**Kick-off: micro linear servo**

Our customer builds rotor-head and control sets for a large maker of model helicopters. Each micro helicopter needs three linear servos to tilt its swashplate. With spares that is 60,000 servos a year. The helicopter maker reopens prices every year, so our customer needs 4.50 dollars ex works and room to come down later.

**Performance**
- Stroke 13.5 mm, end to end in 0.13 s unloaded.
- Thrust 3.2 N both ways for a few seconds at a time, and about 0.5 N throughout a flight.
- The flight battery is tiny, so holding a steady load should draw next to no current.
- It must know its position at power-up without a reference run, and return to a command within 0.3 mm.

**Size and mass**
- 2.9 g without lead and plug.
- At most 32 mm long, 22 mm wide and 11 mm high above the airframe plate, lead apart.

**Interfaces**
- Four pads on the airframe, 1.3 mm high, take 1 mm screws on a 19.3 x 16 mm pattern.
- The pushrod is 0.6 mm wire with a Z-bend.
- Supply is one lithium cell, 3.2 to 4.2 V, through the receiver. Commands are pulses of 1 to 2 ms. The receiver takes a three-way ZH plug at 1.5 mm pitch.

**Use**
- It flies indoors and out, in dry winter rooms and in damp air at up to 40 °C. Grass dust will get in, so owners must be able to open the servo for cleaning with a small cross-head screwdriver.

We have moulding, stamping, turning, milling, wire forming and an electronics line in house. Regular suppliers cover casting, extrusion, sintering, cold forming, plating, springs, motors and bearings.

**Design reasoning**

**What 13.5 mm in 0.13 s asks for**

The stroke time means 104 mm/s. The thrust is 3.2 N, but seldom at the same time as full speed. Mass is the tightest limit: a 6 mm coreless motor able to do this weighs about 1.6 g, so everything else has to share 1.3 g.

I first consider a rotary servo with an arm. For 13.5 mm of throw at 45° each way the arm is 9.5 mm long, and 3.2 N on it is 30.4 mN·m. At the 1 A that the plug carries the motor gives 0.46 mN·m, so even without losses I need 66 to 1. Three small spur stages of 3.56 give only 45, so it takes four. The rod end would also swing 2.8 mm sideways. A screw and a slider give straight motion with far fewer parts, and a screw can hold a load without current.

Motor and screw in one line don't fit. The slider's room is about 19.3 mm long and the motor body 13.7 mm, which makes 33 mm before any bearing, against 32 allowed. So the motor lies beside the screw, and a spur stage joins them at the front.

**Lead and ratio**

I choose a lead of 0.5 mm. Full speed is then 208 turns a second, or 12,500 rpm. At 3.2 N I estimate 1.0 to 1.3 mN·m at the screw, friction included. That is more than the motor's stall torque, so a 1 to 1 drive is out. At 4 to 1 the motor would make 108 turns a stroke. At 3.2 V its no-load speed is 56,200 rpm, and with starting and stopping the stroke would take 0.14 s. Nine and 32 teeth give 3.56: 44,300 rpm unloaded, and an estimated 0.31 to 0.40 mN·m at full thrust. At 0.31 the motor still turns at about 60% of its no-load speed, so a loaded stroke takes about a sixth of a second.

The stage has module 0.25 and centres of 5.125 mm. The gear is 8.45 mm across and hangs in front of the board's edge, so it can dip 0.8 mm below the board's top face, which saves as much in height. The pinion has a positive profile shift against undercut, and the gear the same shift negative. Both are moulded in nylon. At the motor's limit of 1 A the tooth force is 0.46/1.125 = 0.41 N, or about 5 MPa at the root of a tooth 1 mm wide.

**A screw that bends**

The rod pulls 3 mm above the screw. At a peak of 4.3 N this cocks the slider with 12.9 mN·m, which the screw takes in bending. An M1.2 thread with one start at 0.5 pitch would have a core of only 0.59 mm and see about 650 MPa. Two starts at 0.25 pitch give the same lead with a 0.89 mm core and 185 MPa. The screw is cold-formed stainless wire with the thread rolled and the journals ground, which suits 60,000 a year better than turning such a thin part.

The cocking helps in holding. The thread's lead angle is 8.7° and its friction angle in grease about 6.6°, so the thread alone would creep back with 0.06 mN·m at 3.2 N. The cocked nut, 4.2 mm long, presses on the screw with 2.3 N at each end. That adds about 0.24 mN·m of friction, so the screw stays put.

**One ball bearing**

Two ball bearings would be the easy choice. But all the thrust can go into one, and at the other end the cocking leaves only about 12.9/21 = 0.6 N, plus the gear's side force. The price decides: one 681 bearing, 1 x 3 x 1 mm, sits at the rear, and the front journal runs in a greased 1.25 mm bore of the frame. A rib makes this bore nearly 1 mm long.

The bearing drops into a pocket from above, past two beads that leave 2.85 mm for its 3 mm ring. A brass thrust ring and a brass collar clamp the inner ring. Both are 1.5 mm across where they touch it, and both are crimped into grooves. A 1.5 mm shoulder on the screw itself could not pass the front bore or the nut.

**The board is the chassis**

A closed case needs a floor. In nylon, 24 x 19 x 0.8 mm weighs 0.41 g, which I don't have, and it would be one more moulding to pay for. The circuit board is there anyway, so it becomes the base: 0.4 mm glass epoxy with four tabs for the airframe's screws. The rod force acts 6.4 mm above it, and at the peak 4.3 x 6.4 = 28 mN·m gives under 90 MPa at the waist. The chips sit underneath, in the 1.3 mm that the pads leave.

One frame of black nylon carries the motor, screw and slider. It is moulded with its open side on the board, with side pins for the screw's bores. Two hoops with a 5.9 mm seat stretch over the 6 mm motor. Windows in the floor let the mould's core rise under the hoops, so they need no slide. Epoxy in the windows keys the motor in place.

The slider is acetal, moulded and then tapped, and runs in a cavity of the frame. Its 2.85 mm foot stops it from turning, and a 1 mm tab stands out of a slot with a 0.7 mm hole for the rod. The cavity's ends stop it about 0.5 mm beyond each end of the stroke.

**Knowing the position at power-up**

Counting motor turns would need a reference run. I print a carbon track and a silver track on the board, under the slider, and bridge them with a gold-plated phosphor bronze wiper. No wire moves. The controller reads the wiper as a share of its own supply, so a sagging cell doesn't look like motion. Two pegs on the frame align it with the tracks. The front peg sits in a slot, as nylon swells in damp air and the board doesn't. For the same reason the rib ends 0.45 mm short of the gear: 1% of growth over 22 mm takes half of that.

**Wires, assembly and service**

The lead's three wires are twisted, soldered into the board and held by a bead of silicone. The motor's two wires each make a loop, which gives slack for lifting the frame.

The slider, with its wiper staked on, enters the frame from below. The screw, with its gear pressed on, comes through the front bore and is wound through the slider. The thrust ring is crimped in the open cavity, then bearing and collar follow. After greasing, the motor slides in from the rear with its pinion on. The frame goes on the board with four screws from below, and soldering and silicone come last. To clean the tracks, the owner takes the servo off the airframe and then takes out the same four screws.

**Check against the brief**

- Stroke 13.5 mm: met, as the cavity gives the slider 19.3 - 4.7 = 14.6 mm, with about 0.5 mm to each stop.
- 0.13 s unloaded: to be tested. A winding for 50,000 rpm at 3.7 V would take about 0.14 s: 0.115 s for the motor's 96 turns, and 0.025 s lost in starting, stopping and friction. That is too slow, so I take one for 65,000 rpm. At 3.2 V it still makes 937 turns a second, and the stroke takes 96/937 + 0.025 = 0.127 s. The 0.025 s is an estimate, so if samples run slower the ratio must come down. Being 30% faster, it would stall at 1.7 A instead of 1 A, and at 1.9 A on a full cell (1.69 x 4.2/3.7). So the controller holds the motor to the plug's 1 A, which costs about 1 ms at the start of a stroke, and switches a stalled motor off after a second, until the command changes. At 1 A the winding loses 2.2 W (1² x 3.7/1.69), which warms its 0.27 g of copper by some 20 K a second. A command that keeps changing would switch a jammed motor on again and again, so the controller must also limit repeated tries, which isn't specified yet.
- 3.2 N: to be tested. It depends on the grease; a dry screw would not reach it. The winding then loses 1 W or more against roughly 0.5 W that it can bear for good, so full thrust is for seconds only.
- 0.5 N throughout a flight: to be tested, for the winding's heat and the nut's wear.
- Holding without current: to be tested, above all under vibration.
- Position at power-up: met by the absolute track. Return within 0.3 mm: to be tested. The controller needs a dead band, and the play of nut and bearing adds to it.
- Mass 2.9 g: to be weighed. The pieces add up to about 2.8 g without the board's chips, which leaves some 0.1 g for them. A 0.6 mm board would have 2.25 times less stress at its waist, but it would add 370 mm² x 0.2 mm x 1.85 mg/mm³ = 0.14 g and probably take the servo slightly over.
- Size: met, at 29.1 mm long, just under 20 mm over the motor's wire loops, and 9.3 mm high at the gear, against 32, 22 and 11 mm.
- Mounting, rod and plug: met, with 1.2 mm mounting holes on the given pattern. A rod that runs level must leave to the rear, since the gear's top stands 1.2 mm above the rod's hole. A screw head wider than about 1.8 mm touches the soft silicone at one corner. I still have to ask the customer about both; a wider head needs a smaller bead.
- Supply from 3.2 to 4.2 V and pulse commands: to be tested with the finished board.
- Damp, heat and dry rooms: to be tested. Soaked nylon can grow by 2% or more, and 2% of 22 mm is 0.44 mm, practically the rib's whole gap to the gear. Unless measured growth is well below that, the rib must be shortened.
- Opening for cleaning: to be tested. A PH000 driver fits the four screws. Silicone that lapped over the frame's ledge would have to come away first, so the bead ends 0.4 mm short of the ledge and holds the wires to the board alone.
- Price: not costed. The single ball bearing, the board as chassis, the hoops without slides and the cold-formed metal parts serve it. Whether that reaches 4.50 dollars, with room below, must be worked out from suppliers' prices and our own hours before release.

The weak spots are the open slot, which lets dust onto the tracks, the uncovered gears, and the plastic nut and front bore, which wear. A run in grass dust has to show whether slot and gears need a cover, which isn't in the model yet.

Next:
1. Get sample motors and time the stroke at 3.2, 3.7 and 4.2 V.
2. Weigh a servo with its chips on, and check how far the rod's pull bends it.
3. Lift a frame off with the screwdriver alone.

design.py (build123d, millimetres) builds the pieces and their assembly, and ends with product, the parts list, where each made piece names the folder of its shop programs. Its other words: bodies: what moves as one, the first standing still; joins: how the copies of a body hold; joints: a tree, each at 0 in the pose drawn; flexible: thin and springy; couples: gears, screws, belts and cables; cables: drawn only; order: each copy with the way it comes from, and how far; show: about six seconds of the product at work; stands: false if it is held, hung or bolted down; mounted: what a wall, door or bench holds; set: formed after fitting; part_of: the larger machine; in_place: wound, tied or threaded where it sits; yearly: how many are made in a year; spec: the ratings, loads, sizes and flows of such a product; aside: pushed off its place meanwhile; drives: what moves each axis; tools: tool points with their payload.

FILE: design.py
"""Micro linear long-throw servo, 2.9 g: a coreless motor drives a slider through a spur stage and a lead screw."""

from math import acos, cos, isclose, pi, radians, sin, tan

from build123d import *


# X runs along the screw toward the gears. Heights named _h count from the board's top face.
stroke = 13.5
thrust = 3.2  # N
stroke_time = 0.13  # s
draft_angle = 0.6  # degrees, on the mouldings' walls; teeth and small bores have none
lead_in = 0.1  # chamfer of bores, pockets and shaft ends

# Board
board_l, board_w, board_t = 24, 19, 0.4
board_z = 1.3  # room under the board for its chips
waist_w, ear_w, ear_root_r = 13.6, 4.9, 0.7
mount_l, mount_w, mount_d = 19.3, 16, 1.2
frame_hole_d = 1.1
dowels = [(-9.1, 0.7), (7.25, 0)]  # two pegs of the frame align it with the sensor's tracks
dowel_d, dowel_l, dowel_hole_d, dowel_slot_l = 0.95, 0.55, 1, 1.3  # the front one's slot lets the nylon swell
lead_pad_x, lead_pad_y, lead_pad_pitch, lead_hole_d = -9.2, -3.2, 1.7, 0.6  # under the silicone
motor_pad_xs, motor_pad_y = (-5.2, -1.9), -5.5
solder_d, solder_h = 1.3, 0.6
deck = board_z + board_t

# Position sensor: two tracks printed on the board, beside the screw's axis, and the wiper's fingers on them
track_l, terminal_l = 15.4, 0.4  # each end lies on a pad; 14.6 between them covers the way from stop to stop
track_t = 0.05
wiper_w, finger_w, finger_gap = 2.3, 0.35, 0.2
track_margin = 0.35  # beside the fingers: covers the slider's roll, the play of all pegs, and the print's register
outer_finger = (wiper_w - finger_w) / 2
fingers = [-outer_finger, finger_w + finger_gap - outer_finger, outer_finger]  # two ride on the carbon, one on the silver
carbon_w, carbon_offset = 2 * finger_w + finger_gap + 2 * track_margin, (fingers[0] + fingers[1]) / 2
silver_w, silver_offset = finger_w + 2 * track_margin, fingers[2]

# Spur stage, 3.56 to 1. Long teeth: the contact ratio is 1.34, and still 1.21 when play and tolerances open the centres by 0.1.
module, pressure_angle = 0.25, 20
pinion_teeth, gear_teeth = 9, 32
shift, backlash, root_fillet = 0.4, 0.05, 0.3 * module  # the pinion's shift is positive, the gear's negative
tip_clearance, pinion_undercut = 0.25 * module, 2  # the pinion's flanks draw in by so many degrees at the root, clear of the gear's tips
pinion_x, pinion_d, pinion_l, pinion_flange_d, pinion_flange_l = 12.15, 2.9, 2.1, 2.95, 0.35
pinion_bore = 0.75  # pressed on the knurled end of the 0.8 shaft, to the press's depth stop
gear_x, gear_d, gear_w = 12.9, 8.45, 1
hub_d, hub_l, hub_root_r = 2, 0.2, 0.1
gear_bore, gear_mouth = 0.92, 0.05  # pressed over the knurl up to the screw's shoulder
gate_offset, gate_pit_d, gate_pit_floor_d, gate_pit_depth = 2.4, 1.3, 1, 0.4  # sinks the gate's scar in the face toward the frame
centres = module * (pinion_teeth + gear_teeth) / 2

# Both shafts lie at one height
axis_h = 3.4
screw_y = 2.85
motor_y = screw_y - centres
axis_z = deck + axis_h

# Ball bearing 681, 1 x 3 x 1: it takes the thrust both ways
bearing_x, bearing_bore, bearing_d, bearing_w = -9.6, 1, 3, 1
inner_ring_d, outer_ring_bore, ring_gap = 1.6, 2.4, 0.02

# Lead screw
screw_d, screw_pitch, screw_starts = 1.2, 0.25, 2  # M1.2 Ph0.5 P0.25, right-hand
screw_lead = screw_pitch * screw_starts
shoulder_x = bearing_x + bearing_w  # lengths along the screw count from here
journal_d, journal_l, tip_d, tip_l = 0.99, 5.7, 0.7, 1.2
thread_end, seat_from, gear_seat_d = 19.6, gear_x - shoulder_x, 1
screw_l = seat_from + gear_w + hub_l

# Collar and thrust ring: they clamp the bearing's inner ring, and each is crimped into a groove of the journal
collar_d, collar_l, collar_bore = 1.8, 3.3, 1
neck_d, neck_l, nose_d, nose_l = 1.5, 1.8, 1.4, 0.35
thrust_ring_l = 0.6  # of the neck's diameter, as the bearing asks; such a shoulder on the screw would not pass the nut
crimp_w, crimp_depth = 0.25, 0.05
groove_d = 0.85
collar_crimp, ring_crimp = neck_l - crimp_w / 2, thrust_ring_l / 2  # from the faces that meet the bearing
grooves = (-bearing_w - collar_crimp, ring_crimp)

# Frame
wall = 0.6
housing_rear, housing_front, housing_w, housing_h = -10.2, 12, 4.3, 5.3
housing_corner_r, housing_edge_r = 0.4, 0.15
ledge_w, ledge_h = 0.6, 0.8  # along the housing's foot, behind the motor
cavity_rear, cavity_front, slot_w, slot_corner_r = -7.95, 11.35, 1.4, 0.3
pocket_play, pocket_d = 0.04, 2.96
throat_w, throat_top, throat_ramp = 2.85, 0.7, 0.5  # two beads close over the bearing and keep it down
front_bore, front_mouth, rear_bore = 1.25, 0.15, 2  # the front bore runs greased, 0.9 long, on the ground 1.2 journal
snout_w, snout_end = 2.5, gear_x - 0.45  # a rib that lengthens that bore; it ends clear of the gear, as nylon swells in damp air
cradle_rear, cradle_front, cradle_y, cradle_h, cheek_h = 2, 11.8, -6.05, 2.1, 3
seat_d = 5.9  # the hoops stretch over the 6 mm can, and draw it down into a bed of its own size
pinion_way_d = 3.4  # a dip in the wall that stops the can
bond_w, bond_lift = 3.5, 0.1  # epoxy in the window under each hoop keys the can to the frame
hoop_xs, hoop_w, hoop_edge_r = (5.1, 9.4), 1.3, 0.12
hoop_root_angle = 25  # where a hoop leaves the can for the housing
crown_w, crown_rise, crown_angle, channel_w = 2.7, 0.7, 82, 1.5
boss_d, boss_front_x, boss_front_y, pilot_d, boss_blend_r = 2.4, 10.75, 5.65, 0.7, 0.5
bosses = [(3.2, -5.6), (boss_front_x, -boss_front_y), (boss_front_x, boss_front_y), (-8.9, 5.35)]
hoop_end_y = screw_y - housing_w / 2 + wall / 2

# Slider: heights from the screw's axis
slider_x = (cavity_rear + cavity_front) / 2
slider_l, slider_gap = 4.7, 0.9
foot_w, foot_top, nut_w, nut_top, step_r = 2.85, -1.2, 2.4, 1.1, 0.15
nut_minor_d = 1  # lets the screw's journal through
relief_d, relief_l = 1.5, 0.5  # holds grease, and clears the thread's run-out so that the slider meets the front wall first
tab_t, tab_top, tab_r, tab_edge_r = 1, 4.1, 1.1, 0.25
rod_hole_d, rod_hole_z = 0.7, 3
peg_d, peg_x, peg_pitch, peg_head_d, peg_head_h = 0.6, 1.65, 1.15, 1.1, 0.25
slider_bottom = slider_gap - axis_h

# Wiper
wiper_t, wiper_plate_l, wiper_hole_d = 0.06, 1.3, 0.65  # close on the pegs, which keep the fingers off the cavity's walls
finger_angle, tip_angle, finger_bend_r, finger_tip_l = 16, 55, 0.3, 0.2
finger_preload = 6  # degrees that the fingers are bent further than they sit: 0.3 at the tips, 26 mN each, 0.32% of strain
both_bends = 2 * finger_bend_r + wiper_t
finger_l = (slider_gap - track_t - wiper_t - both_bends * (1 - cos(radians(finger_angle)))) / sin(radians(finger_angle))
finger_root_x = slider_x + peg_x - wiper_plate_l / 2
track_x = finger_root_x - finger_l * cos(radians(finger_angle)) - both_bends * sin(radians(finger_angle))

# Coreless motor 6 x 14: lengths from its front face
motor_x, motor_d, motor_l = 11.2, 6, 13.7
can_t, can_edge_r, can_nose_d, can_nose_l = 0.25, 0.45, 2.2, 0.6
dent_d, dent_depth, dent_angle, dent_from = 1.4, 0.2, 35, 0.35  # the crimps break through the can's rim
notch_w, notch_depth = 0.8, 0.5  # in the cap's flange, beside each crimp
shaft_d, shaft_out = 0.8, 3.6
cap_flange_l, cap_l, cap_floor = 0.3, 2, 0.6
# Its inside
core_d, core_l, bush_d, bush_bore, bush_l = 1.9, 9.6, 1.4, 0.83, 1
magnet_d, magnet_l, magnet_from = 4.2, 8.4, 1
cup_d, cup_t, cup_from, cup_l, cup_hub_l = 5.2, 0.35, 0.8, 10.4, 0.8
commutator_d, commutator_l = 1.2, 1.3
brush_room_d, brush_t, brush_w, brush_z = 4.2, 0.1, 0.4, 1.4
terminal_d, terminal_r = 0.4, 1.2
brush_offset = (commutator_d + brush_t) / 2

# Frame screws for plastics, 0.9 x 2.5 with a PH000 recess
frame_screw_d, frame_screw_l, frame_screw_pitch, frame_point_d, frame_point_l = 0.9, 2.5, 0.3, 0.55, 0.3
frame_head_d, frame_head_h, recess_l, recess_w, recess_depth = 1.8, 0.5, 1.1, 0.25, 0.4

# Strain relief: the silicone bead's foot about its middle, and the height, length and width share of each layer.
# It ends 0.4 short of the frame's ledge, so that the frame lifts off without it
bead_x, bead_y = -9.4, -3.2
bead_foot = [(-2.3, -3.2), (-0.4, -3.9), (1.4, -3.6), (1.8, -1.8), (2.2, 0.3), (2.1, 2), (0.8, 2.7), (-1.2, 2.7), (-2.1, 1.7), (-2.4, -1)]
bead_layers = [(0, 1, 1), (0.6, 0.92, 0.96), (1.2, 0.74, 0.87), (1.6, 0.48, 0.72), (1.75, 0.22, 0.55)]

# Lead: three wires, twisted left-hand
wire_d, wire_end_h, wire_slope, twist_r, twist_turns = 1, 0.6, 28, 0.68, 8.25
fan_x, fan_z, fan_ys = -15.5, 4.4, (-4.8, -3.7, -2.6)
lead_path = [(-24, -4.2, 4.4), (-35.5, -5, 3.5), (-47.5, -7.4, 2.6), (-57, -12.5, 1.9), (-59.7, -20.5, 1.5), (-56, -28, 1.3),
             (-47, -33.5, 1.3), (-34.5, -38, 1.3), (-21, -41.3, 1.4), (-10, -43.4, 1.6)]

# The motor's wires: one loop each, from the cap to a solder joint
motor_wire_d = 0.5
red_loop = [(-3.5, -5.2, 5.6), (-3.2, -7.7, 5.5), (-3.9, -9.5, 5.1), (-5.8, -9.9, 4.7), (-7.1, -8.2, 4.4), (-6.8, -6.3, 3.4), (-5.5, -5.6, 2.2)]
blue_loop = [(-2.9, -5.9, 5.2), (-2.6, -8, 5.2), (-3.4, -9.1, 4), (-4.7, -7.3, 2.3), (-4.1, -6, 2), (-2.5, -5.4, 2)]

# Plug to JST ZH, three ways at 1.5; its origin is the lower edge of its mating face
plug_at, plug_angle = (-2.3, -46.4, 0), -20
plug_l, plug_w, plug_h, plug_pitch, plug_chamfer = 4.2, 4.9, 3.3, 1.5, 0.2
plug_flange_l, plug_flange_w, plug_flange_h = 0.7, 6, 2.6
pin_hole, pin_z, plug_wire_z = 0.7, 2.4, 1.9
cell_w, cell_h, cell_z, plug_front_t = 1.1, 2, 0.9, 0.5
lance_l, lance_gap, lance_x = 1.9, 0.2, -1.3
contact_l, contact_t = 3.2, 0.12

BASE = (Align.CENTER, Align.CENTER, Align.MIN)
TOP = (Align.CENTER, Align.CENTER, Align.MAX)
BEHIND = (Align.MAX, Align.CENTER, Align.MIN)
UPRIGHT = (Align.CENTER, Align.MIN)
lean = tan(radians(draft_angle))
ways = (-1, 0, 1)
lead_pads = [(lead_pad_x, lead_pad_y + way * lead_pad_pitch) for way in ways]
motor_pads = [(x, motor_pad_y) for x in motor_pad_xs]
pegs = [(peg_x, side * peg_pitch / 2, slider_bottom) for side in (-1, 1)]
wire_way = Vector(-cos(radians(wire_slope)), 0, sin(radians(wire_slope)))  # how the lead leaves the board


def span(x0, x1, y0, y1, radius=0):
    """A rectangle between two x and two y."""
    with BuildSketch(mode=Mode.PRIVATE) as sketch:
        with Locations(((x0 + x1) / 2, (y0 + y1) / 2)):
            if radius:
                RectangleRounded(x1 - x0, y1 - y0, radius)
            else:
                Rectangle(x1 - x0, y1 - y0)
    return sketch.sketch


def turned(*outline):
    """A body of revolution about Z from its (radius, z) outline."""
    with BuildPart(mode=Mode.PRIVATE) as body:
        with BuildSketch(Plane.XZ):
            Polygon(*outline, align=None)
        revolve(axis=Axis.Z)
    return body.part


def sleeve(outside, bore, length):
    return turned((bore / 2, 0), (outside / 2, 0), (outside / 2, length), (bore / 2, length))


def make_board():
    with BuildPart() as board:
        with BuildSketch():
            Rectangle(board_l, board_w)
            with GridLocations(0, board_w, 1, 2):
                RectangleRounded(board_l - 2 * ear_w, board_w - waist_w, ear_root_r, mode=Mode.SUBTRACT)
            with GridLocations(mount_l, mount_w, 2, 2):
                Circle(mount_d / 2, mode=Mode.SUBTRACT)
            with Locations(*bosses):
                Circle(frame_hole_d / 2, mode=Mode.SUBTRACT)
            with Locations(*lead_pads):
                Circle(lead_hole_d / 2, mode=Mode.SUBTRACT)
            with Locations(dowels[0]):
                Circle(dowel_hole_d / 2, mode=Mode.SUBTRACT)
            with Locations(dowels[1]):
                SlotOverall(dowel_slot_l, dowel_hole_d, mode=Mode.SUBTRACT)
        extrude(amount=board_t)
    return board.part


def make_carbon_track():
    with BuildPart() as track:
        Box(track_l, carbon_w, track_t, align=BASE)
    return track.part


def make_silver_track():
    with BuildPart() as track:
        Box(track_l, silver_w, track_t, align=BASE)
    return track.part


def hoop_bands():
    """The two drafted slices of the frame in which the hoops and the windows under them lie."""
    with BuildPart(mode=Mode.PRIVATE) as bands:
        with BuildSketch(Plane.XZ):
            with Locations(*[(x, 0) for x in hoop_xs]):
                Trapezoid(hoop_w, axis_h + motor_d, 90 - draft_angle, align=UPRIGHT)
        extrude(amount=board_w, both=True)
    return bands.part


def hoop_outline():
    """The outside of a hoop, seen along the motor: a leg, an arch and a flat crown."""
    r = seat_d / 2 + wall
    with BuildSketch(mode=Mode.PRIVATE) as outline:
        with Locations((motor_y, axis_h)):
            Circle(r)
        add(span(-board_w, board_w, -r, axis_h), mode=Mode.SUBTRACT)
        Polygon((motor_y - r - lean * axis_h, 0), (motor_y + r, 0), (motor_y + r, axis_h), (motor_y - r, axis_h), align=None)
        with Locations((motor_y, axis_h)):
            Trapezoid(crown_w + 2 * r / tan(radians(crown_angle)), seat_d / 2 + crown_rise, crown_angle, align=UPRIGHT)
        fillet([v for v in outline.vertices() if v.Y > axis_h + r / 2], housing_edge_r)
        add(span(hoop_end_y, board_w, -r, board_w), mode=Mode.SUBTRACT)
    return outline.sketch


def hoop_windows():
    """The room under each hoop, open through the floor, with the channel that lets the hoop spring."""
    r = seat_d / 2
    root_h = axis_h + r * sin(radians(hoop_root_angle))
    with BuildPart(mode=Mode.PRIVATE) as windows:
        with BuildSketch(Plane.YZ):
            with Locations((motor_y, axis_h)):
                Circle(r)
                Trapezoid(channel_w + 2 * r / tan(radians(crown_angle)), r + crown_rise - wall, crown_angle, align=UPRIGHT)
            Polygon((motor_y - r - lean * axis_h, 0), (hoop_end_y, 0), (hoop_end_y, root_h), (motor_y, root_h),
                    (motor_y, axis_h), (motor_y - r, axis_h), align=None)
        extrude(amount=housing_front)
        add(hoop_bands(), mode=Mode.INTERSECT)
    return windows.part


def slider_room():
    """The housing's cavity, open toward the board, and the slot in its roof. Its ends are the slider's hard stops."""
    half = housing_w / 2 - wall
    with BuildPart(mode=Mode.PRIVATE) as room:
        extrude(span(cavity_rear, cavity_front, screw_y - half, screw_y + half), amount=housing_h - wall, taper=draft_angle)
        extrude(span(cavity_rear, cavity_front, screw_y - slot_w / 2, screw_y + slot_w / 2, slot_corner_r), amount=housing_h, taper=draft_angle)
        under_bearing = span(housing_rear + wall, cavity_rear - wall, screw_y - half, screw_y + half)  # cored out against sink
        extrude(under_bearing, amount=axis_h - bearing_d / 2 - wall, taper=draft_angle)
    return room.part


def pilot_holes():
    r = pilot_d / 2
    with BuildPart(mode=Mode.PRIVATE) as holes:
        with Locations(*bosses):
            add(turned((0, 0), (r + lead_in, 0), (r, lead_in), (r, cradle_h), (0, cradle_h)))
    return holes.part


def screw_bores():
    """The plain bearing in the front wall, and the passage through both walls of the ball bearing's pocket."""
    r = front_bore / 2
    with BuildPart(mode=Mode.PRIVATE) as bores:
        with Locations(Location((0, screw_y, axis_h), (0, 90, 0))):
            add(turned((0, cavity_front - wall), (r, cavity_front - wall), (r, snout_end - front_mouth),
                       (r + front_mouth, snout_end), (0, snout_end)))
            add(turned((0, housing_rear), (rear_bore / 2, housing_rear), (rear_bore / 2, cavity_rear + wall), (0, cavity_rear + wall)))
    return bores.part


def ledge():
    with BuildPart(mode=Mode.PRIVATE) as step:
        extrude(span(housing_rear, cradle_rear + wall, screw_y - housing_w / 2 - ledge_w, screw_y, housing_corner_r), amount=ledge_h, taper=draft_angle)
        fillet(step.faces().sort_by(Axis.Z)[-1].edges(), housing_edge_r)
    return step.part


def make_frame():
    with BuildPart() as housing:
        extrude(span(housing_rear, housing_front, screw_y - housing_w / 2, screw_y + housing_w / 2, housing_corner_r),
                amount=housing_h, taper=draft_angle)
        fillet(housing.faces().sort_by(Axis.Z)[-1].edges(), housing_edge_r)
        with BuildSketch(Plane.YZ.offset(bearing_x - pocket_play / 2)):  # seat for the 681 bearing, open at the top
            with Locations((screw_y, axis_h)):
                Circle(pocket_d / 2)
                mouth = (bearing_d + pocket_play) / 2
                side = [(throat_w / 2, 0), (throat_w / 2, throat_top), (mouth, throat_top + throat_ramp), (mouth, housing_h)]
                Polygon(*side, *[(-y, h) for y, h in reversed(side)], align=None)
        extrude(amount=bearing_w + pocket_play, mode=Mode.SUBTRACT)
        chamfer(housing.faces().sort_by(Axis.Z)[-1].inner_wires()[0].edges(), lead_in)

    with BuildPart() as snout:
        extrude(span(cavity_front + lead_in, snout_end, screw_y - snout_w / 2, screw_y + snout_w / 2, housing_corner_r),
                amount=axis_h + snout_w / 2, taper=draft_angle)
        fillet(snout.faces().sort_by(Axis.Z)[-1].edges(), housing_edge_r)

    with BuildPart() as hoops:
        extrude(Plane.YZ * hoop_outline(), amount=housing_front)
        add(hoop_bands(), mode=Mode.INTERSECT)
        sides = [face for face in hoops.faces() if abs(face.normal_at().X) > 0.9]
        fillet([e for face in sides for e in face.edges() if e.center().Z > wall and e.center().Y < hoop_end_y - lead_in], hoop_edge_r)

    with BuildPart() as cheek:  # the wall that ties the two hoops together
        extrude(Plane.YZ.offset(hoop_xs[0]) * hoop_outline(), amount=hoop_xs[1] - hoop_xs[0])
        extrude(span(cradle_rear, cradle_front, -board_w, motor_y), amount=cheek_h, mode=Mode.INTERSECT)

    with BuildPart() as frame:
        with BuildSketch() as cradle:  # with the four bosses blended into it
            far_side = screw_y + housing_w / 2
            add(span(cradle_rear, cradle_front, bosses[0][1], screw_y))
            add(span(bosses[0][0], boss_front_x, cradle_y, far_side))
            add(span(bosses[-1][0], boss_front_x, screw_y, far_side))
            with Locations(*bosses):
                Circle(boss_d / 2)
            between = cradle.vertices().filter_by_position(Axis.X, bosses[-1][0], boss_front_x)
            fillet([v for v in between if isclose(v.Y, cradle_y) or isclose(v.Y, far_side)], boss_blend_r)
        extrude(amount=cradle_h)
        draft(frame.faces().filter_by(Plane.XY, reverse=True), Plane.XY, draft_angle)
        fillet(frame.faces().sort_by(Axis.Z)[-1].edges(), housing_edge_r)
        add(cheek.part)
        with BuildSketch(Plane.YZ):  # the motor's bed; the wall at its end stops the can
            with Locations((motor_y, axis_h)):
                Circle(motor_d / 2)
        extrude(amount=motor_x, mode=Mode.SUBTRACT)
        with Locations((motor_x, motor_y, axis_h)):  # lets the pinion pass
            Cylinder(pinion_way_d / 2, 4 * wall, rotation=(0, 90, 0), mode=Mode.SUBTRACT)
        add(hoops.part)
        add(hoop_windows(), mode=Mode.SUBTRACT)
        add(housing.part)
        add(snout.part)
        add(ledge())
        add(slider_room(), mode=Mode.SUBTRACT)
        add(screw_bores(), mode=Mode.SUBTRACT)
        add(pilot_holes(), mode=Mode.SUBTRACT)
        with Locations(*dowels):
            Cylinder(dowel_d / 2, dowel_l, align=TOP)
        chamfer(frame.edges().group_by(Axis.Z)[0], 2 * lead_in)
    return frame.part


def make_motor_bond():
    """Fills a hoop's window under the can; the origin lies on the board, below the motor's axis."""
    with BuildPart() as bond:
        with BuildSketch(Plane.XZ):
            Trapezoid(hoop_w, axis_h, 90 - draft_angle, align=UPRIGHT)
        extrude(amount=bond_w / 2, both=True)
        Box(hoop_w, bond_w, bond_lift, align=BASE, mode=Mode.SUBTRACT)
        with Locations((0, 0, axis_h)):
            Cylinder(motor_d / 2, hoop_w, rotation=(0, 90, 0), mode=Mode.SUBTRACT)
    return bond.part


def make_thread_grease():
    """The store in the slider's relief, which wets the whole thread."""
    with BuildPart() as grease:
        add(sleeve(relief_d, screw_d, relief_l))
    return grease.part


def make_journal_grease():
    """The store in the front bore's mouth."""
    r = screw_d / 2
    with BuildPart() as grease:
        add(turned((r, 0), (r, -front_mouth), (front_bore / 2, -front_mouth), (front_bore / 2 + front_mouth, 0)))
    return grease.part


def slider_body(bore):
    """Foot, nut and tab; the origin lies on the screw's axis."""
    steps = [(foot_w, slider_bottom, foot_top), (nut_w, foot_top, nut_top), (tab_t + lean * (tab_top - nut_top), nut_top, tab_top)]
    side = [corner for w, z0, z1 in steps for corner in ((w / 2, z0), (w / 2 - lean * (z1 - z0), z1))]
    with BuildPart(mode=Mode.PRIVATE) as body:
        with BuildSketch(Plane.YZ) as section:
            Polygon(*side, *[(-y, z) for y, z in reversed(side)], align=None)
            shoulders = [level.sort_by(Axis.X)[end] for level in section.vertices().group_by(Axis.Y)[1:3] for end in (0, -1)]
            fillet(shoulders, step_r)
        extrude(amount=slider_l, both=True)
        with BuildSketch(Plane.XZ) as flank:
            with Locations((0, slider_bottom)):
                Trapezoid(slider_l, tab_top - slider_bottom, 90 - draft_angle, align=UPRIGHT)
            fillet(flank.vertices().group_by(Axis.Y)[-1], tab_r)
        extrude(amount=foot_w, both=True, mode=Mode.INTERSECT)
        fillet([e for e in body.edges() if e.center().Z > nut_top + step_r and abs(e.center().Y) > tab_t / 4], tab_edge_r)
        with Locations((0, 0, rod_hole_z)):  # for the pushrod's Z-bend
            Cylinder(rod_hole_d / 2, foot_w, rotation=(90, 0, 0), mode=Mode.SUBTRACT)
        Cylinder(bore / 2, slider_l, rotation=(0, 90, 0), mode=Mode.SUBTRACT)
        with Locations((slider_l / 2, 0, 0)):
            Cylinder(relief_d / 2, 2 * relief_l, rotation=(0, 90, 0), mode=Mode.SUBTRACT)
    return body.part


def make_slider():
    with BuildPart() as slider:
        add(slider_body(screw_d))
        with Locations(*pegs):  # staked over the wiper
            Cylinder(peg_d / 2, wiper_t, align=TOP)
            with Locations((0, 0, -wiper_t)):
                Cylinder(peg_head_d / 2, peg_head_h, align=TOP)
    return slider.part


def make_wiper():
    """The plate's upper face lies at z = 0, and the fingers leave it at x = 0."""
    with BuildPart() as wiper:
        with BuildSketch(Plane.XZ):
            with BuildLine():
                root = JernArc((0, -wiper_t / 2), (-1, 0), both_bends / 2, finger_angle)
                blade = PolarLine(root @ 1, finger_l, direction=root % 1)
                heel = JernArc(blade @ 1, blade % 1, both_bends / 2, -tip_angle)
                PolarLine(heel @ 1, finger_tip_l, direction=heel % 1)
            trace(line_width=wiper_t)
        extrude(amount=wiper_w / 2, both=True)
        with BuildSketch():
            for y in fingers:
                add(span(-slider_l, 0, y - finger_w / 2, y + finger_w / 2))
        extrude(amount=-slider_gap, mode=Mode.INTERSECT)
        with BuildSketch():
            add(span(0, wiper_plate_l, -wiper_w / 2, wiper_w / 2))
            with Locations(*[(wiper_plate_l / 2, y) for _, y, _ in pegs]):
                Circle(wiper_hole_d / 2, mode=Mode.SUBTRACT)
        extrude(amount=-wiper_t)
    return wiper.part


def make_lead_screw():
    """From the tip: the bearing's journal with two grooves, the thread, the front journal, and the gear's shoulder and knurl."""
    with BuildPart() as screw:
        with BuildSketch(Plane.XZ):
            Polygon((0, -journal_l), (tip_d / 2, -journal_l), (journal_d / 2, tip_l - journal_l), (journal_d / 2, thrust_ring_l),
                    (screw_d / 2, thrust_ring_l), (screw_d / 2, seat_from), (gear_seat_d / 2, seat_from), (gear_seat_d / 2, screw_l),
                    (0, screw_l), align=None)
        revolve(axis=Axis.Z)
        chamfer(screw.edges().sort_by(Axis.Z)[-1], lead_in)
        with Locations(*[(0, 0, z - crimp_w / 2) for z in grooves]):
            add(sleeve(screw_d, groove_d, crimp_w), mode=Mode.SUBTRACT)
    return screw.part


def crimped(blank, z):
    """A brass ring with a dent rolled in all round at z, which presses a bead into the journal's groove."""
    with BuildPart(mode=Mode.PRIVATE) as ring:
        add(blank)
        with Locations((0, 0, z - crimp_w / 2)):
            add(sleeve(collar_d, neck_d - 2 * crimp_depth, crimp_w), mode=Mode.SUBTRACT)
            add(sleeve(collar_bore, groove_d, crimp_w))
    return ring.part


def collar_blank():
    """The neck's end, at z = 0, bears on the bearing's inner ring."""
    return turned((collar_bore / 2, 0), (neck_d / 2, 0), (neck_d / 2, neck_l), (collar_d / 2, neck_l),
                  (collar_d / 2, collar_l - nose_l), (nose_d / 2, collar_l), (collar_bore / 2, collar_l))


def thrust_ring_blank():
    """It stops on the thread's ground end, and bears on the other face of the inner ring."""
    return sleeve(neck_d, collar_bore, thrust_ring_l)


def make_collar():
    with BuildPart() as collar:
        add(crimped(collar_blank(), collar_crimp))
    return collar.part


def make_thrust_ring():
    with BuildPart() as ring:
        add(crimped(thrust_ring_blank(), ring_crimp))
    return ring.part


def teeth(count, profile_shift, outside_d, mate_d, undercut=0):
    """An involute spur outline with one tooth on +Y; its root clears the mate's tips."""
    alpha, step = radians(pressure_angle), 2 * pi / count
    pitch_r, tip_r = module * count / 2, outside_d / 2
    base_r, root_r = pitch_r * cos(alpha), centres - mate_d / 2 - tip_clearance
    thickness = module * (pi / 2 + 2 * profile_shift * tan(alpha)) - backlash / 2

    def half_angle(r):
        a = acos(base_r / r)
        return thickness / (2 * pitch_r) + tan(alpha) - alpha - (tan(a) - a)

    def at(r, angle):
        return (-r * sin(angle), r * cos(angle))

    radii = [base_r + (tip_r - base_r) * (k / 4) ** 1.5 for k in range(5)]
    foot, land = half_angle(base_r) - radians(undercut), half_angle(tip_r)
    with BuildSketch(mode=Mode.PRIVATE) as outline:
        with BuildLine():
            for a in (k * step for k in range(count)):
                for side in (-1, 1):
                    Line(at(root_r, a + side * foot), at(base_r, a + side * half_angle(base_r)))
                    Spline(*[at(r, a + side * half_angle(r)) for r in radii])
                ThreePointArc(at(tip_r, a - land), at(tip_r, a), at(tip_r, a + land))
                ThreePointArc(at(root_r, a + foot), at(root_r, a + step / 2), at(root_r, a + step - foot))
        make_face()
        fillet([v for v in outline.vertices() if Vector(v).length < root_r + root_fillet / 2], root_fillet)
    return outline.sketch


def press_bore(d, length, mouth):
    """A bore with a lead-in at both ends."""
    r = d / 2
    return turned((0, 0), (r + mouth, 0), (r, mouth), (r, length - mouth), (r + mouth, length), (0, length))


def gate_pit():
    with BuildPart(mode=Mode.PRIVATE) as pit:
        with Locations((gate_offset, 0)):
            Cone(gate_pit_d / 2, gate_pit_floor_d / 2, gate_pit_depth, align=BASE)
    return pit.part


def make_gear():
    with BuildPart() as gear:
        with BuildSketch():
            add(teeth(gear_teeth, -shift, gear_d, pinion_d), rotation=180 / gear_teeth)
        extrude(amount=gear_w)
        with Locations((0, 0, gear_w)):
            Cone(hub_d / 2, hub_d / 2 - lean * hub_l, hub_l, align=BASE)
        fillet([e for e in gear.edges().filter_by_position(Axis.Z, gear_w - lead_in, gear_w + hub_l / 4) if e.is_closed], hub_root_r)
        add(press_bore(gear_bore, gear_w + hub_l, gear_mouth), mode=Mode.SUBTRACT)
        add(gate_pit(), mode=Mode.SUBTRACT)
    return gear.part


def make_pinion():
    with BuildPart() as pinion:
        extrude(teeth(pinion_teeth, shift, pinion_d, gear_d, pinion_undercut), amount=pinion_l)
        Cylinder(pinion_flange_d / 2, pinion_flange_l, align=BASE)
        add(press_bore(pinion_bore, pinion_l, lead_in), mode=Mode.SUBTRACT)
    return pinion.part


def make_bearing_outer_ring():
    with BuildPart() as ring:
        add(sleeve(bearing_d, outer_ring_bore, bearing_w))
        chamfer(ring.edges().filter_by(GeomType.CIRCLE).group_by(SortBy.RADIUS)[-1], lead_in / 2)
        with Locations((0, 0, lead_in)):
            add(sleeve(outer_ring_bore, inner_ring_d + 2 * ring_gap, bearing_w - 2 * lead_in))
    return ring.part


def make_bearing_inner_ring():
    with BuildPart() as ring:
        add(sleeve(inner_ring_d, bearing_bore, bearing_w))
    return ring.part


def make_motor_can():
    """The drawn can with its nose, and the tube that carries magnet and bushes."""
    rear, r = cap_flange_l - motor_l, motor_d / 2
    with BuildPart() as can:
        Cylinder(r, -rear, align=TOP)
        fillet(can.edges().sort_by(Axis.Z)[-1], can_edge_r)
        Cylinder(can_nose_d / 2, can_nose_l, align=BASE)
        fillet(can.edges().sort_by(Axis.Z)[-1], can_t)
        add(turned((0, rear), (r - can_t, rear), (r - can_t, -can_edge_r), (r - can_edge_r, -can_t), (core_d / 2, -can_t),
                   (core_d / 2, -core_l), (bush_d / 2, -core_l), (bush_d / 2, can_nose_l), (0, can_nose_l)), mode=Mode.SUBTRACT)
        with Locations((0, 0, rear + dent_from)):  # two crimps hold the cap
            with PolarLocations(r + dent_d - dent_depth, 2, start_angle=180 + dent_angle):
                Sphere(dent_d, mode=Mode.SUBTRACT)
    return can.part


def make_motor_magnet():
    with BuildPart() as magnet:
        add(sleeve(magnet_d, core_d, magnet_l))
    return magnet.part


def make_motor_bush():
    with BuildPart() as bush:
        add(sleeve(bush_d, bush_bore, bush_l))
    return bush.part


def make_motor_cap():
    """Its outer face lies at z = 0."""
    r = motor_d / 2
    with BuildPart() as cap:
        add(turned((0, 0), (r - lead_in, 0), (r, lead_in), (r, cap_flange_l), (r - can_t, cap_flange_l), (r - can_t, cap_l),
                   (brush_room_d / 2, cap_l), (brush_room_d / 2, cap_floor), (0, cap_floor)))
        with Locations(*[(side * brush_offset, -terminal_r) for side in (-1, 1)]):
            Cylinder(terminal_d / 2, cap_floor, align=BASE, mode=Mode.SUBTRACT)
        with PolarLocations(r, 2, start_angle=180 + dent_angle):
            Box(2 * notch_depth, notch_w, cap_flange_l, align=BASE, mode=Mode.SUBTRACT)
    return cap.part


def make_motor_brush():
    """A terminal pin through the cap, and the leaf that rests on the commutator."""
    with BuildPart() as brush:
        Cylinder(terminal_d / 2, brush_z + brush_w, align=BASE)
        with Locations((0, 0, brush_z)):
            Box(brush_t, terminal_r + commutator_d / 2, brush_w, align=(Align.CENTER, Align.MIN, Align.MIN))
    return brush.part


def make_motor_shaft():
    """With its commutator."""
    rear = -cup_from - cup_l
    with BuildPart() as shaft:
        add(turned((0, rear - commutator_l), (commutator_d / 2, rear - commutator_l), (commutator_d / 2, rear), (shaft_d / 2, rear),
                   (shaft_d / 2, shaft_out), (0, shaft_out)))
        chamfer(shaft.edges().sort_by(Axis.Z)[-1], lead_in)
    return shaft.part


def make_motor_winding():
    """The self-supporting copper cup on its hub."""
    with BuildPart() as cup:
        add(sleeve(cup_d, cup_d - 2 * cup_t, cup_l))
        add(sleeve(cup_d, shaft_d, cup_hub_l))
    return cup.part


def make_frame_screw():
    r = frame_screw_d / 2
    with BuildPart() as screw:
        add(turned((0, -frame_screw_l), (frame_point_d / 2, -frame_screw_l), (r, frame_point_l - frame_screw_l), (r, 0),
                   (frame_head_d / 2, 0), (frame_head_d / 2, frame_head_h), (0, frame_head_h)))
        fillet(screw.edges().sort_by(Axis.Z)[-1], frame_head_h / 2)
        with BuildSketch(Plane.XY.offset(frame_head_h)):
            Rectangle(recess_l, recess_w)
            Rectangle(recess_w, recess_l)
        extrude(amount=-recess_depth, mode=Mode.SUBTRACT)
    return screw.part


def make_solder_joint():
    with BuildPart() as joint:
        with BuildSketch(Plane.XZ):
            Ellipse(solder_d / 2, solder_h)
            Rectangle(solder_d, solder_d, align=(Align.MIN, Align.MIN), mode=Mode.INTERSECT)
        revolve(axis=Axis.Z)
    return joint.part


def make_strain_relief():
    with BuildPart() as bead:
        for h, along, across in bead_layers:
            with BuildSketch(Plane.XY.offset(h)):
                with BuildLine():
                    Spline(*[(x * along, y * across) for x, y in bead_foot], periodic=True)
                make_face()
        loft()
        for x, y in lead_pads:  # the three wires lie in it
            with BuildSketch(Plane((x - bead_x, y - bead_y, wire_end_h), z_dir=wire_way)):
                Circle(wire_d / 2)
            extrude(amount=ear_w, mode=Mode.SUBTRACT)
    return bead.part


def make_plug():
    with BuildPart() as plug:
        Box(plug_l, plug_w, plug_h, align=BEHIND)
        chamfer(plug.faces().sort_by(Axis.X)[-1].edges(), plug_chamfer)
        with Locations((plug_flange_l - plug_l, 0, 0)):
            Box(plug_flange_l, plug_flange_w, plug_flange_h, align=BEHIND)
        with Locations(*[(0, way * plug_pitch) for way in ways]):
            with Locations((-plug_front_t, 0, cell_z)):  # a cell for each contact
                Box(plug_l, cell_w, cell_h, align=BEHIND, mode=Mode.SUBTRACT)
            with Locations((0, 0, pin_z)):
                Box(plug_l, pin_hole, pin_hole, mode=Mode.SUBTRACT)
            with Locations((lance_x, 0, 0)):  # the gap round each locking lance
                Box(2 * lance_gap, cell_w, cell_z, align=BASE, mode=Mode.SUBTRACT)
                with GridLocations(0, cell_w - lance_gap, 1, 2):
                    Box(lance_l, lance_gap, cell_z, align=BEHIND, mode=Mode.SUBTRACT)
    return plug.part


def make_plug_contact():
    with BuildPart() as contact:
        Box(contact_l, cell_w, cell_h, align=BEHIND)
        with Locations((0, 0, contact_t)):
            Box(contact_l, cell_w - 2 * contact_t, cell_h - 2 * contact_t, align=BEHIND, mode=Mode.SUBTRACT)
    return contact.part


def along_x(x, y, way=1):
    """Lays a piece's Z axis along X at the height of both shafts."""
    return Location((x, y, axis_z), (0, 90 * way, 0))


motor_place = along_x(motor_x, motor_y)
terminals = [motor_place * Location((side * brush_offset, -terminal_r, -motor_l)) for side in (-1, 1)]
plug_place = Location(plug_at, (0, 0, plug_angle))


def cable_way(curve, count):
    return [["chassis", [round(v, 2) for v in curve @ (k / count)], [round(v, 3) for v in curve % (k / count)]] for k in range(count + 1)]


def lead_wire(pad, phase, way):
    """One wire, from its pad through the twist to its way of the plug. Phase 0 lies on top."""
    middle, steps = Spline(*lead_path), round(8 * twist_turns)

    def twisted(u):
        ahead = middle % u
        left = Vector(0, 0, 1).cross(ahead).normalized()
        angle = radians(phase + 360 * twist_turns * u)
        return middle @ u + (ahead.cross(left) * cos(angle) + left * sin(angle)) * twist_r

    start = Vector(*lead_pads[pad], deck + wire_end_h)
    end = (plug_place * Pos(-plug_front_t - contact_l, way * plug_pitch, plug_wire_z)).position
    into_plug = Vector(1, 0, 0).rotate(Axis.Z, plug_angle)
    points = [start, start + wire_way * 2, (fan_x, fan_ys[pad], fan_z), *[twisted(k / steps) for k in range(steps - 1)], end - into_plug / 2, end]
    return cable_way(Spline(*points, tangents=(wire_way, into_plug), tangent_scalars=(1, 1)), steps + 14)


def motor_wire(terminal, loop):
    return cable_way(Spline(terminal.position, *loop), 14)


if __name__ == "__main__":
    frame_screw, bush, brush = make_frame_screw(), make_motor_bush(), make_motor_brush()
    solder_joint, contact, bond = make_solder_joint(), make_plug_contact(), make_motor_bond()
    assembly = Compound(children=[
        Location((0, 0, board_z)) * make_board(),  # Board-1
        Location((track_x, screw_y + carbon_offset, deck)) * make_carbon_track(),  # Carbon track-1
        Location((track_x, screw_y + silver_offset, deck)) * make_silver_track(),  # Silver track-1
        Location((0, 0, deck)) * make_frame(),  # Frame-1
        *[Location((x, y, board_z), (180, 0, 0)) * frame_screw for x, y in bosses],  # Frame screw
        Location((slider_x, screw_y, axis_z)) * make_slider(),  # Slider-1
        Location((finger_root_x, screw_y, deck + slider_gap)) * make_wiper(),  # Wiper-1
        along_x(shoulder_x, screw_y) * make_lead_screw(),  # Lead screw-1
        along_x(bearing_x, screw_y, -1) * make_collar(),  # Collar-1
        along_x(shoulder_x, screw_y) * make_thrust_ring(),  # Thrust ring-1
        along_x(slider_x + slider_l / 2 - relief_l, screw_y) * make_thread_grease(),  # Thread grease-1
        along_x(snout_end, screw_y) * make_journal_grease(),  # Journal grease-1
        along_x(bearing_x, screw_y) * make_bearing_outer_ring(),  # Bearing outer ring-1
        along_x(bearing_x, screw_y) * make_bearing_inner_ring(),  # Bearing inner ring-1
        along_x(gear_x, screw_y) * make_gear(),  # Gear-1
        along_x(pinion_x, motor_y) * make_pinion(),  # Pinion-1
        motor_place * make_motor_can(),  # Motor can-1
        motor_place * Location((0, 0, -magnet_from - magnet_l)) * make_motor_magnet(),  # Motor magnet-1
        *[motor_place * Location((0, 0, z)) * bush for z in (can_nose_l - bush_l, -core_l)],  # Motor bush
        motor_place * Location((0, 0, -motor_l)) * make_motor_cap(),  # Motor cap-1
        *[terminal * brush for terminal in terminals],  # Motor brush
        motor_place * make_motor_shaft(),  # Motor shaft-1
        motor_place * Location((0, 0, -cup_from - cup_l)) * make_motor_winding(),  # Motor winding-1
        *[Location((x, motor_y, deck)) * bond for x in hoop_xs],  # Motor bond
        *[Location((x, y, deck)) * solder_joint for x, y in motor_pads],  # Solder joint
        Location((bead_x, bead_y, deck)) * make_strain_relief(),  # Strain relief-1
        plug_place * make_plug(),  # Plug-1
        *[plug_place * Location((-plug_front_t, way * plug_pitch, cell_z)) * contact for way in ways],  # Plug contact
    ])

MOTOR = "coreless DC motor 6 x 14, 3.7 V, 65000 rpm, stall 0.78 mN m at 1.7 A, knurled 0.8 shaft, anticlockwise with red on plus"
BEARING = "miniature ball bearing 681, 1 x 3 x 1"
GREASE = "PTFE-filled synthetic grease for plastics, NLGI 2 (Molykote EM-30L), friction 0.10 to 0.14"
PLUG = "JST ZH plug ZHR-3 with crimp contacts, 1.5 mm pitch, 1 A"
stator = ["Motor can-1", "Motor magnet-1", "Motor bush-1", "Motor bush-2", "Motor cap-1", "Motor brush-1", "Motor brush-2"]
rotor = ["Motor shaft-1", "Motor winding-1"]
bonds = ["Motor bond-1", "Motor bond-2"]
drawn_forward = {copy: [journal_l + lead_in, 0, 0] for copy in ("Lead screw-1", "Gear-1", "Thrust ring-1", "Slider-1", "Wiper-1")}
rod_hole = [slider_x, screw_y, axis_z + rod_hole_z]

product = {
    "name": "Micro linear long-throw servo, 2.9 g",
    "yearly": 60000,
    "pieces": {
        "Board": {"folder": "board", "material": "FR4", "finish": "#14a05a plastic"},
        "Frame": {"folder": "frame", "material": "PA6", "finish": "#1c1c1e plastic"},
        "Slider": {"folder": "slider", "material": "acetal (POM)", "finish": "white plastic", "set": True,
                   "threads": [{"male": False, "d": screw_d, "pitch": screw_pitch, "from": [-slider_l / 2, 0, 0], "to": [slider_l / 2 - relief_l, 0, 0]}]},
        "Wiper": {"folder": "wiper", "material": "phosphor bronze", "finish": "gold", "flexible": True},
        "Lead screw": {"folder": "lead_screw", "material": "stainless steel 304", "finish": "stainless steel",
                       "threads": [{"male": True, "d": screw_d, "pitch": screw_pitch, "from": [0, 0, thrust_ring_l], "to": [0, 0, thread_end]}]},
        "Collar": {"folder": "collar", "material": "brass C260", "finish": "brass", "set": True},
        "Thrust ring": {"folder": "thrust_ring", "material": "brass C260", "finish": "brass", "set": True},
        "Gear": {"folder": "gear", "material": "PA6", "finish": "white plastic"},
        "Pinion": {"folder": "pinion", "material": "PA6", "finish": "white plastic"},
        "Bearing outer ring": {"bought": BEARING, "material": "bearing steel 100Cr6", "finish": "steel", "grams": 0.025},
        "Bearing inner ring": {"bought": BEARING, "material": "bearing steel 100Cr6", "finish": "steel", "grams": 0.01},
        "Motor can": {"bought": MOTOR, "material": "steel", "finish": "nickel", "grams": 0.58},
        "Motor magnet": {"bought": MOTOR, "material": "neodymium", "finish": "nickel", "grams": 0.62},
        "Motor bush": {"bought": MOTOR, "material": "sintered bronze", "finish": "bronze", "grams": 0.007},
        "Motor cap": {"bought": MOTOR, "material": "PA6", "finish": "white plastic", "grams": 0.04},
        "Motor brush": {"bought": MOTOR, "material": "silver alloy", "finish": "silver", "grams": 0.003},
        "Motor shaft": {"bought": MOTOR, "material": "stainless steel 420", "finish": "steel", "grams": 0.07},
        "Motor winding": {"bought": MOTOR, "material": "copper", "finish": "copper", "grams": 0.27},
        "Frame screw": {"bought": "thread-forming screw for plastics 0.9 x 2.5, cross recess PH000", "material": "steel",
                        "finish": "blackened steel", "grams": 0.018,
                        "threads": [{"male": True, "d": frame_screw_d, "pitch": -frame_screw_pitch, "from": [0, 0, 0], "to": [0, 0, -frame_screw_l]}]},
        # Grease, epoxy, inks, solder and silicone are bought in bulk, and take these shapes in place
        "Thread grease": {"bought": GREASE, "material": "grease", "finish": "#f0ecdc plastic", "grams": 0.0003},
        "Journal grease": {"bought": GREASE, "material": "grease", "finish": "#f0ecdc plastic", "grams": 0.0001},
        "Motor bond": {"bought": "toughened two-part epoxy resin adhesive, 120 C", "material": "epoxy resin", "finish": "#1c1c1e plastic", "grams": 0.003},
        "Carbon track": {"bought": "carbon resistor ink, screen-printed to 5 kOhm, 20%", "material": "carbon-filled resin",
                         "finish": "#262626 paint", "grams": 0.001},
        "Silver track": {"bought": "silver conductor ink, screen-printed", "material": "silver-filled resin", "finish": "silver", "grams": 0.001},
        "Solder joint": {"bought": "solder SAC305", "material": "tin", "finish": "tin", "grams": 0.004},
        "Strain relief": {"bought": "white RTV silicone adhesive, neutral cure", "material": "silicone", "finish": "#e6e8ee plastic", "grams": 0.04},
        "Plug": {"bought": PLUG, "material": "PA6", "finish": "#ecece6 plastic", "grams": 0.05},
        "Plug contact": {"bought": PLUG, "material": "phosphor bronze", "finish": "tin", "grams": 0.015},
    },
    "bodies": {
        "chassis": ["Board-1", "Frame-1"],
        "slider": ["Slider-1", "Wiper-1", "Thread grease-1"],
        "spindle": ["Lead screw-1", "Gear-1", "Collar-1", "Thrust ring-1", "Bearing inner ring-1"],
        "rotor": [*rotor, "Pinion-1"],
    },
    "joins": [
        ["Carbon track-1", "Board-1", "glue"], ["Silver track-1", "Board-1", "glue"],  # printed and cured in place
        ["Strain relief-1", "Board-1", "glue"],
        ["Solder joint-1", "Board-1", "solder"], ["Solder joint-2", "Board-1", "solder"],
        ["Motor can-1", "Frame-1", "press"],
        *[[bond, other, "glue"] for bond in bonds for other in ("Motor can-1", "Frame-1")],
        ["Bearing outer ring-1", "Frame-1", "press"],  # it clicks past the pocket's two beads
        ["Pinion-1", "Motor shaft-1", "press"], ["Gear-1", "Lead screw-1", "press"],
        ["Collar-1", "Lead screw-1", "crimp"], ["Thrust ring-1", "Lead screw-1", "crimp"],
        ["Slider-1", "Wiper-1", "stake"],
    ],
    "joints": [
        {"name": "stroke", "type": "slide", "on": "chassis", "moves": "slider", "at": [slider_x, screw_y, axis_z], "axis": [1, 0, 0],
         "range": [-stroke / 2, stroke / 2]},  # as commanded; the cavity's ends stop it 0.5 further on
        {"name": "screw", "type": "hinge", "on": "chassis", "moves": "spindle", "at": [shoulder_x, screw_y, axis_z], "axis": [1, 0, 0]},
        {"name": "motor", "type": "hinge", "on": "chassis", "moves": "rotor", "at": [motor_x, motor_y, axis_z], "axis": [1, 0, 0]},
    ],
    "couples": [
        {"follows": "screw", "drive": "stroke", "ratio": -360 / screw_lead, "starts": screw_starts, "between": ["Lead screw-1", "Slider-1"]},
        {"follows": "motor", "drive": "screw", "ratio": -gear_teeth / pinion_teeth, "between": ["Pinion-1", "Gear-1"]},
    ],
    "drives": [{"joint": "stroke", "by": ["Motor can-1", "Motor shaft-1"], "rated": thrust, "peak": 4.3, "speed": round(stroke / stroke_time), "brake": False}],
    "tools": [{"on": "Slider-1", "at": rod_hole, "payload_kg": 0.329}],
    # Supply: 3.2 to 4.2 V from the receiver, which guards the cell; 0.7 to 0.9 A at the rated thrust, 1 A at most; red (plus) and black wire to J1.
    # Command: pulses of 1 to 2 ms on the orange wire, J1 to the controller U1, which holds any other pulse to the stroke and brakes the
    # motor before its target. Without pulses the bridge is off; there is no stop button.
    # Motor: MOSFET bridge Q1 to Q4 (4 A), pads M1, red and blue wire to the brushes' terminals. U1 holds the motor to 1 A, and switches it
    # off after a second's stall until the command changes.
    # Position: U1's filtered supply feeds the carbon track (1 mA); the wiper and the silver track return a share of it to U1. No wire moves.
    # The lead's bared ends go on down into J1's plated holes, and are soldered there
    "cables": [
        {"d": wire_d, "finish": "#202022 plastic", "through": lead_wire(0, 90, 0)},
        {"d": wire_d, "finish": "#f4452c plastic", "through": lead_wire(1, -30, 1)},
        {"d": wire_d, "finish": "#fb8a24 plastic", "through": lead_wire(2, -150, -1)},
        {"d": motor_wire_d, "finish": "#d23a4c plastic", "through": motor_wire(terminals[0], red_loop)},
        {"d": motor_wire_d, "finish": "#3a78b4 plastic", "through": motor_wire(terminals[1], blue_loop)},
    ],
    "order": [
        {"put": ["Board-1"]},
        {"put": ["Carbon track-1", "Silver track-1"], "from": [0, 0, 1], "travel": 1},  # printed before the chips are placed
        {"group": "slider", "steps": [{"put": ["Wiper-1"]}, {"put": ["Slider-1"], "from": [0, 0, 1], "travel": 3}]},
        {"group": "spindle", "steps": [{"put": ["Lead screw-1"]}, {"put": ["Gear-1"], "from": [1, 0, 0], "travel": 4}]},
        {"group": "motor", "steps": [{"put": stator + rotor}, {"put": ["Pinion-1"], "from": [1, 0, 0], "travel": 5}]},
        {"group": "mechanism", "steps": [
            {"put": ["Frame-1"]},
            {"put": ["@slider"], "from": [0, 0, -1], "travel": 10},
            {"put": ["@spindle"], "from": [1, 0, 0], "travel": 29},  # wound through the slider
            {"put": ["Thrust ring-1"], "from": [-1, 0, 0], "travel": 7},  # then drawn forward into the open cavity, and crimped there
            {"put": ["Bearing outer ring-1", "Bearing inner ring-1"], "from": [0, 0, 1], "travel": 6, "aside": drawn_forward},
            {"put": ["Collar-1"], "from": [-1, 0, 0], "travel": 7},
            {"put": ["Thread grease-1", "Journal grease-1"], "in_place": "poured"},  # by needle, and run in before the frame meets the tracks
            {"put": ["@motor"], "from": [-1, 0, 0], "travel": 28},
            {"put": bonds, "in_place": "poured"},  # from below
        ]},
        {"put": ["@mechanism"], "from": [0, 0, 1], "travel": 8},
        {"put": [f"Frame screw-{k + 1}" for k in range(len(bosses))], "from": [0, 0, -1], "travel": 5},
        {"put": ["Solder joint-1", "Solder joint-2"], "from": [0, 0, 1], "travel": 1},  # melted on with the motor's wires
        {"put": ["Plug-1", "Plug contact-1", "Plug contact-2", "Plug contact-3"], "from": [0, 0, 1], "travel": 6},  # on the lead
        {"put": ["Strain relief-1"], "in_place": "poured"},
    ],
    "show": [
        {"move": {"stroke": stroke / 2}, "seconds": 1.2},
        {"move": {"stroke": -stroke / 2}, "seconds": 2},
        {"move": {"stroke": 3}, "seconds": 1.2},
        {"move": {"stroke": -2}, "seconds": 0.8},
        {"move": {"stroke": 0}, "seconds": 0.8},
    ],
    "stands": False, "mounted": ["Board-1"], "part_of": "micro radio-controlled helicopter",
    "spec": {"grams": 2.9, "volts": 3.7,
             "work": [{"drive": "motor", "by": "motor", "out": "stroke", "travel": stroke, "newtons": thrust, "rated": 0.4}],  # at half of full speed
             "loads": [{"on": "Slider-1", "newtons": thrust, "way": [way, 0, 0], "at": rod_hole} for way in (-1, 1)]},
}
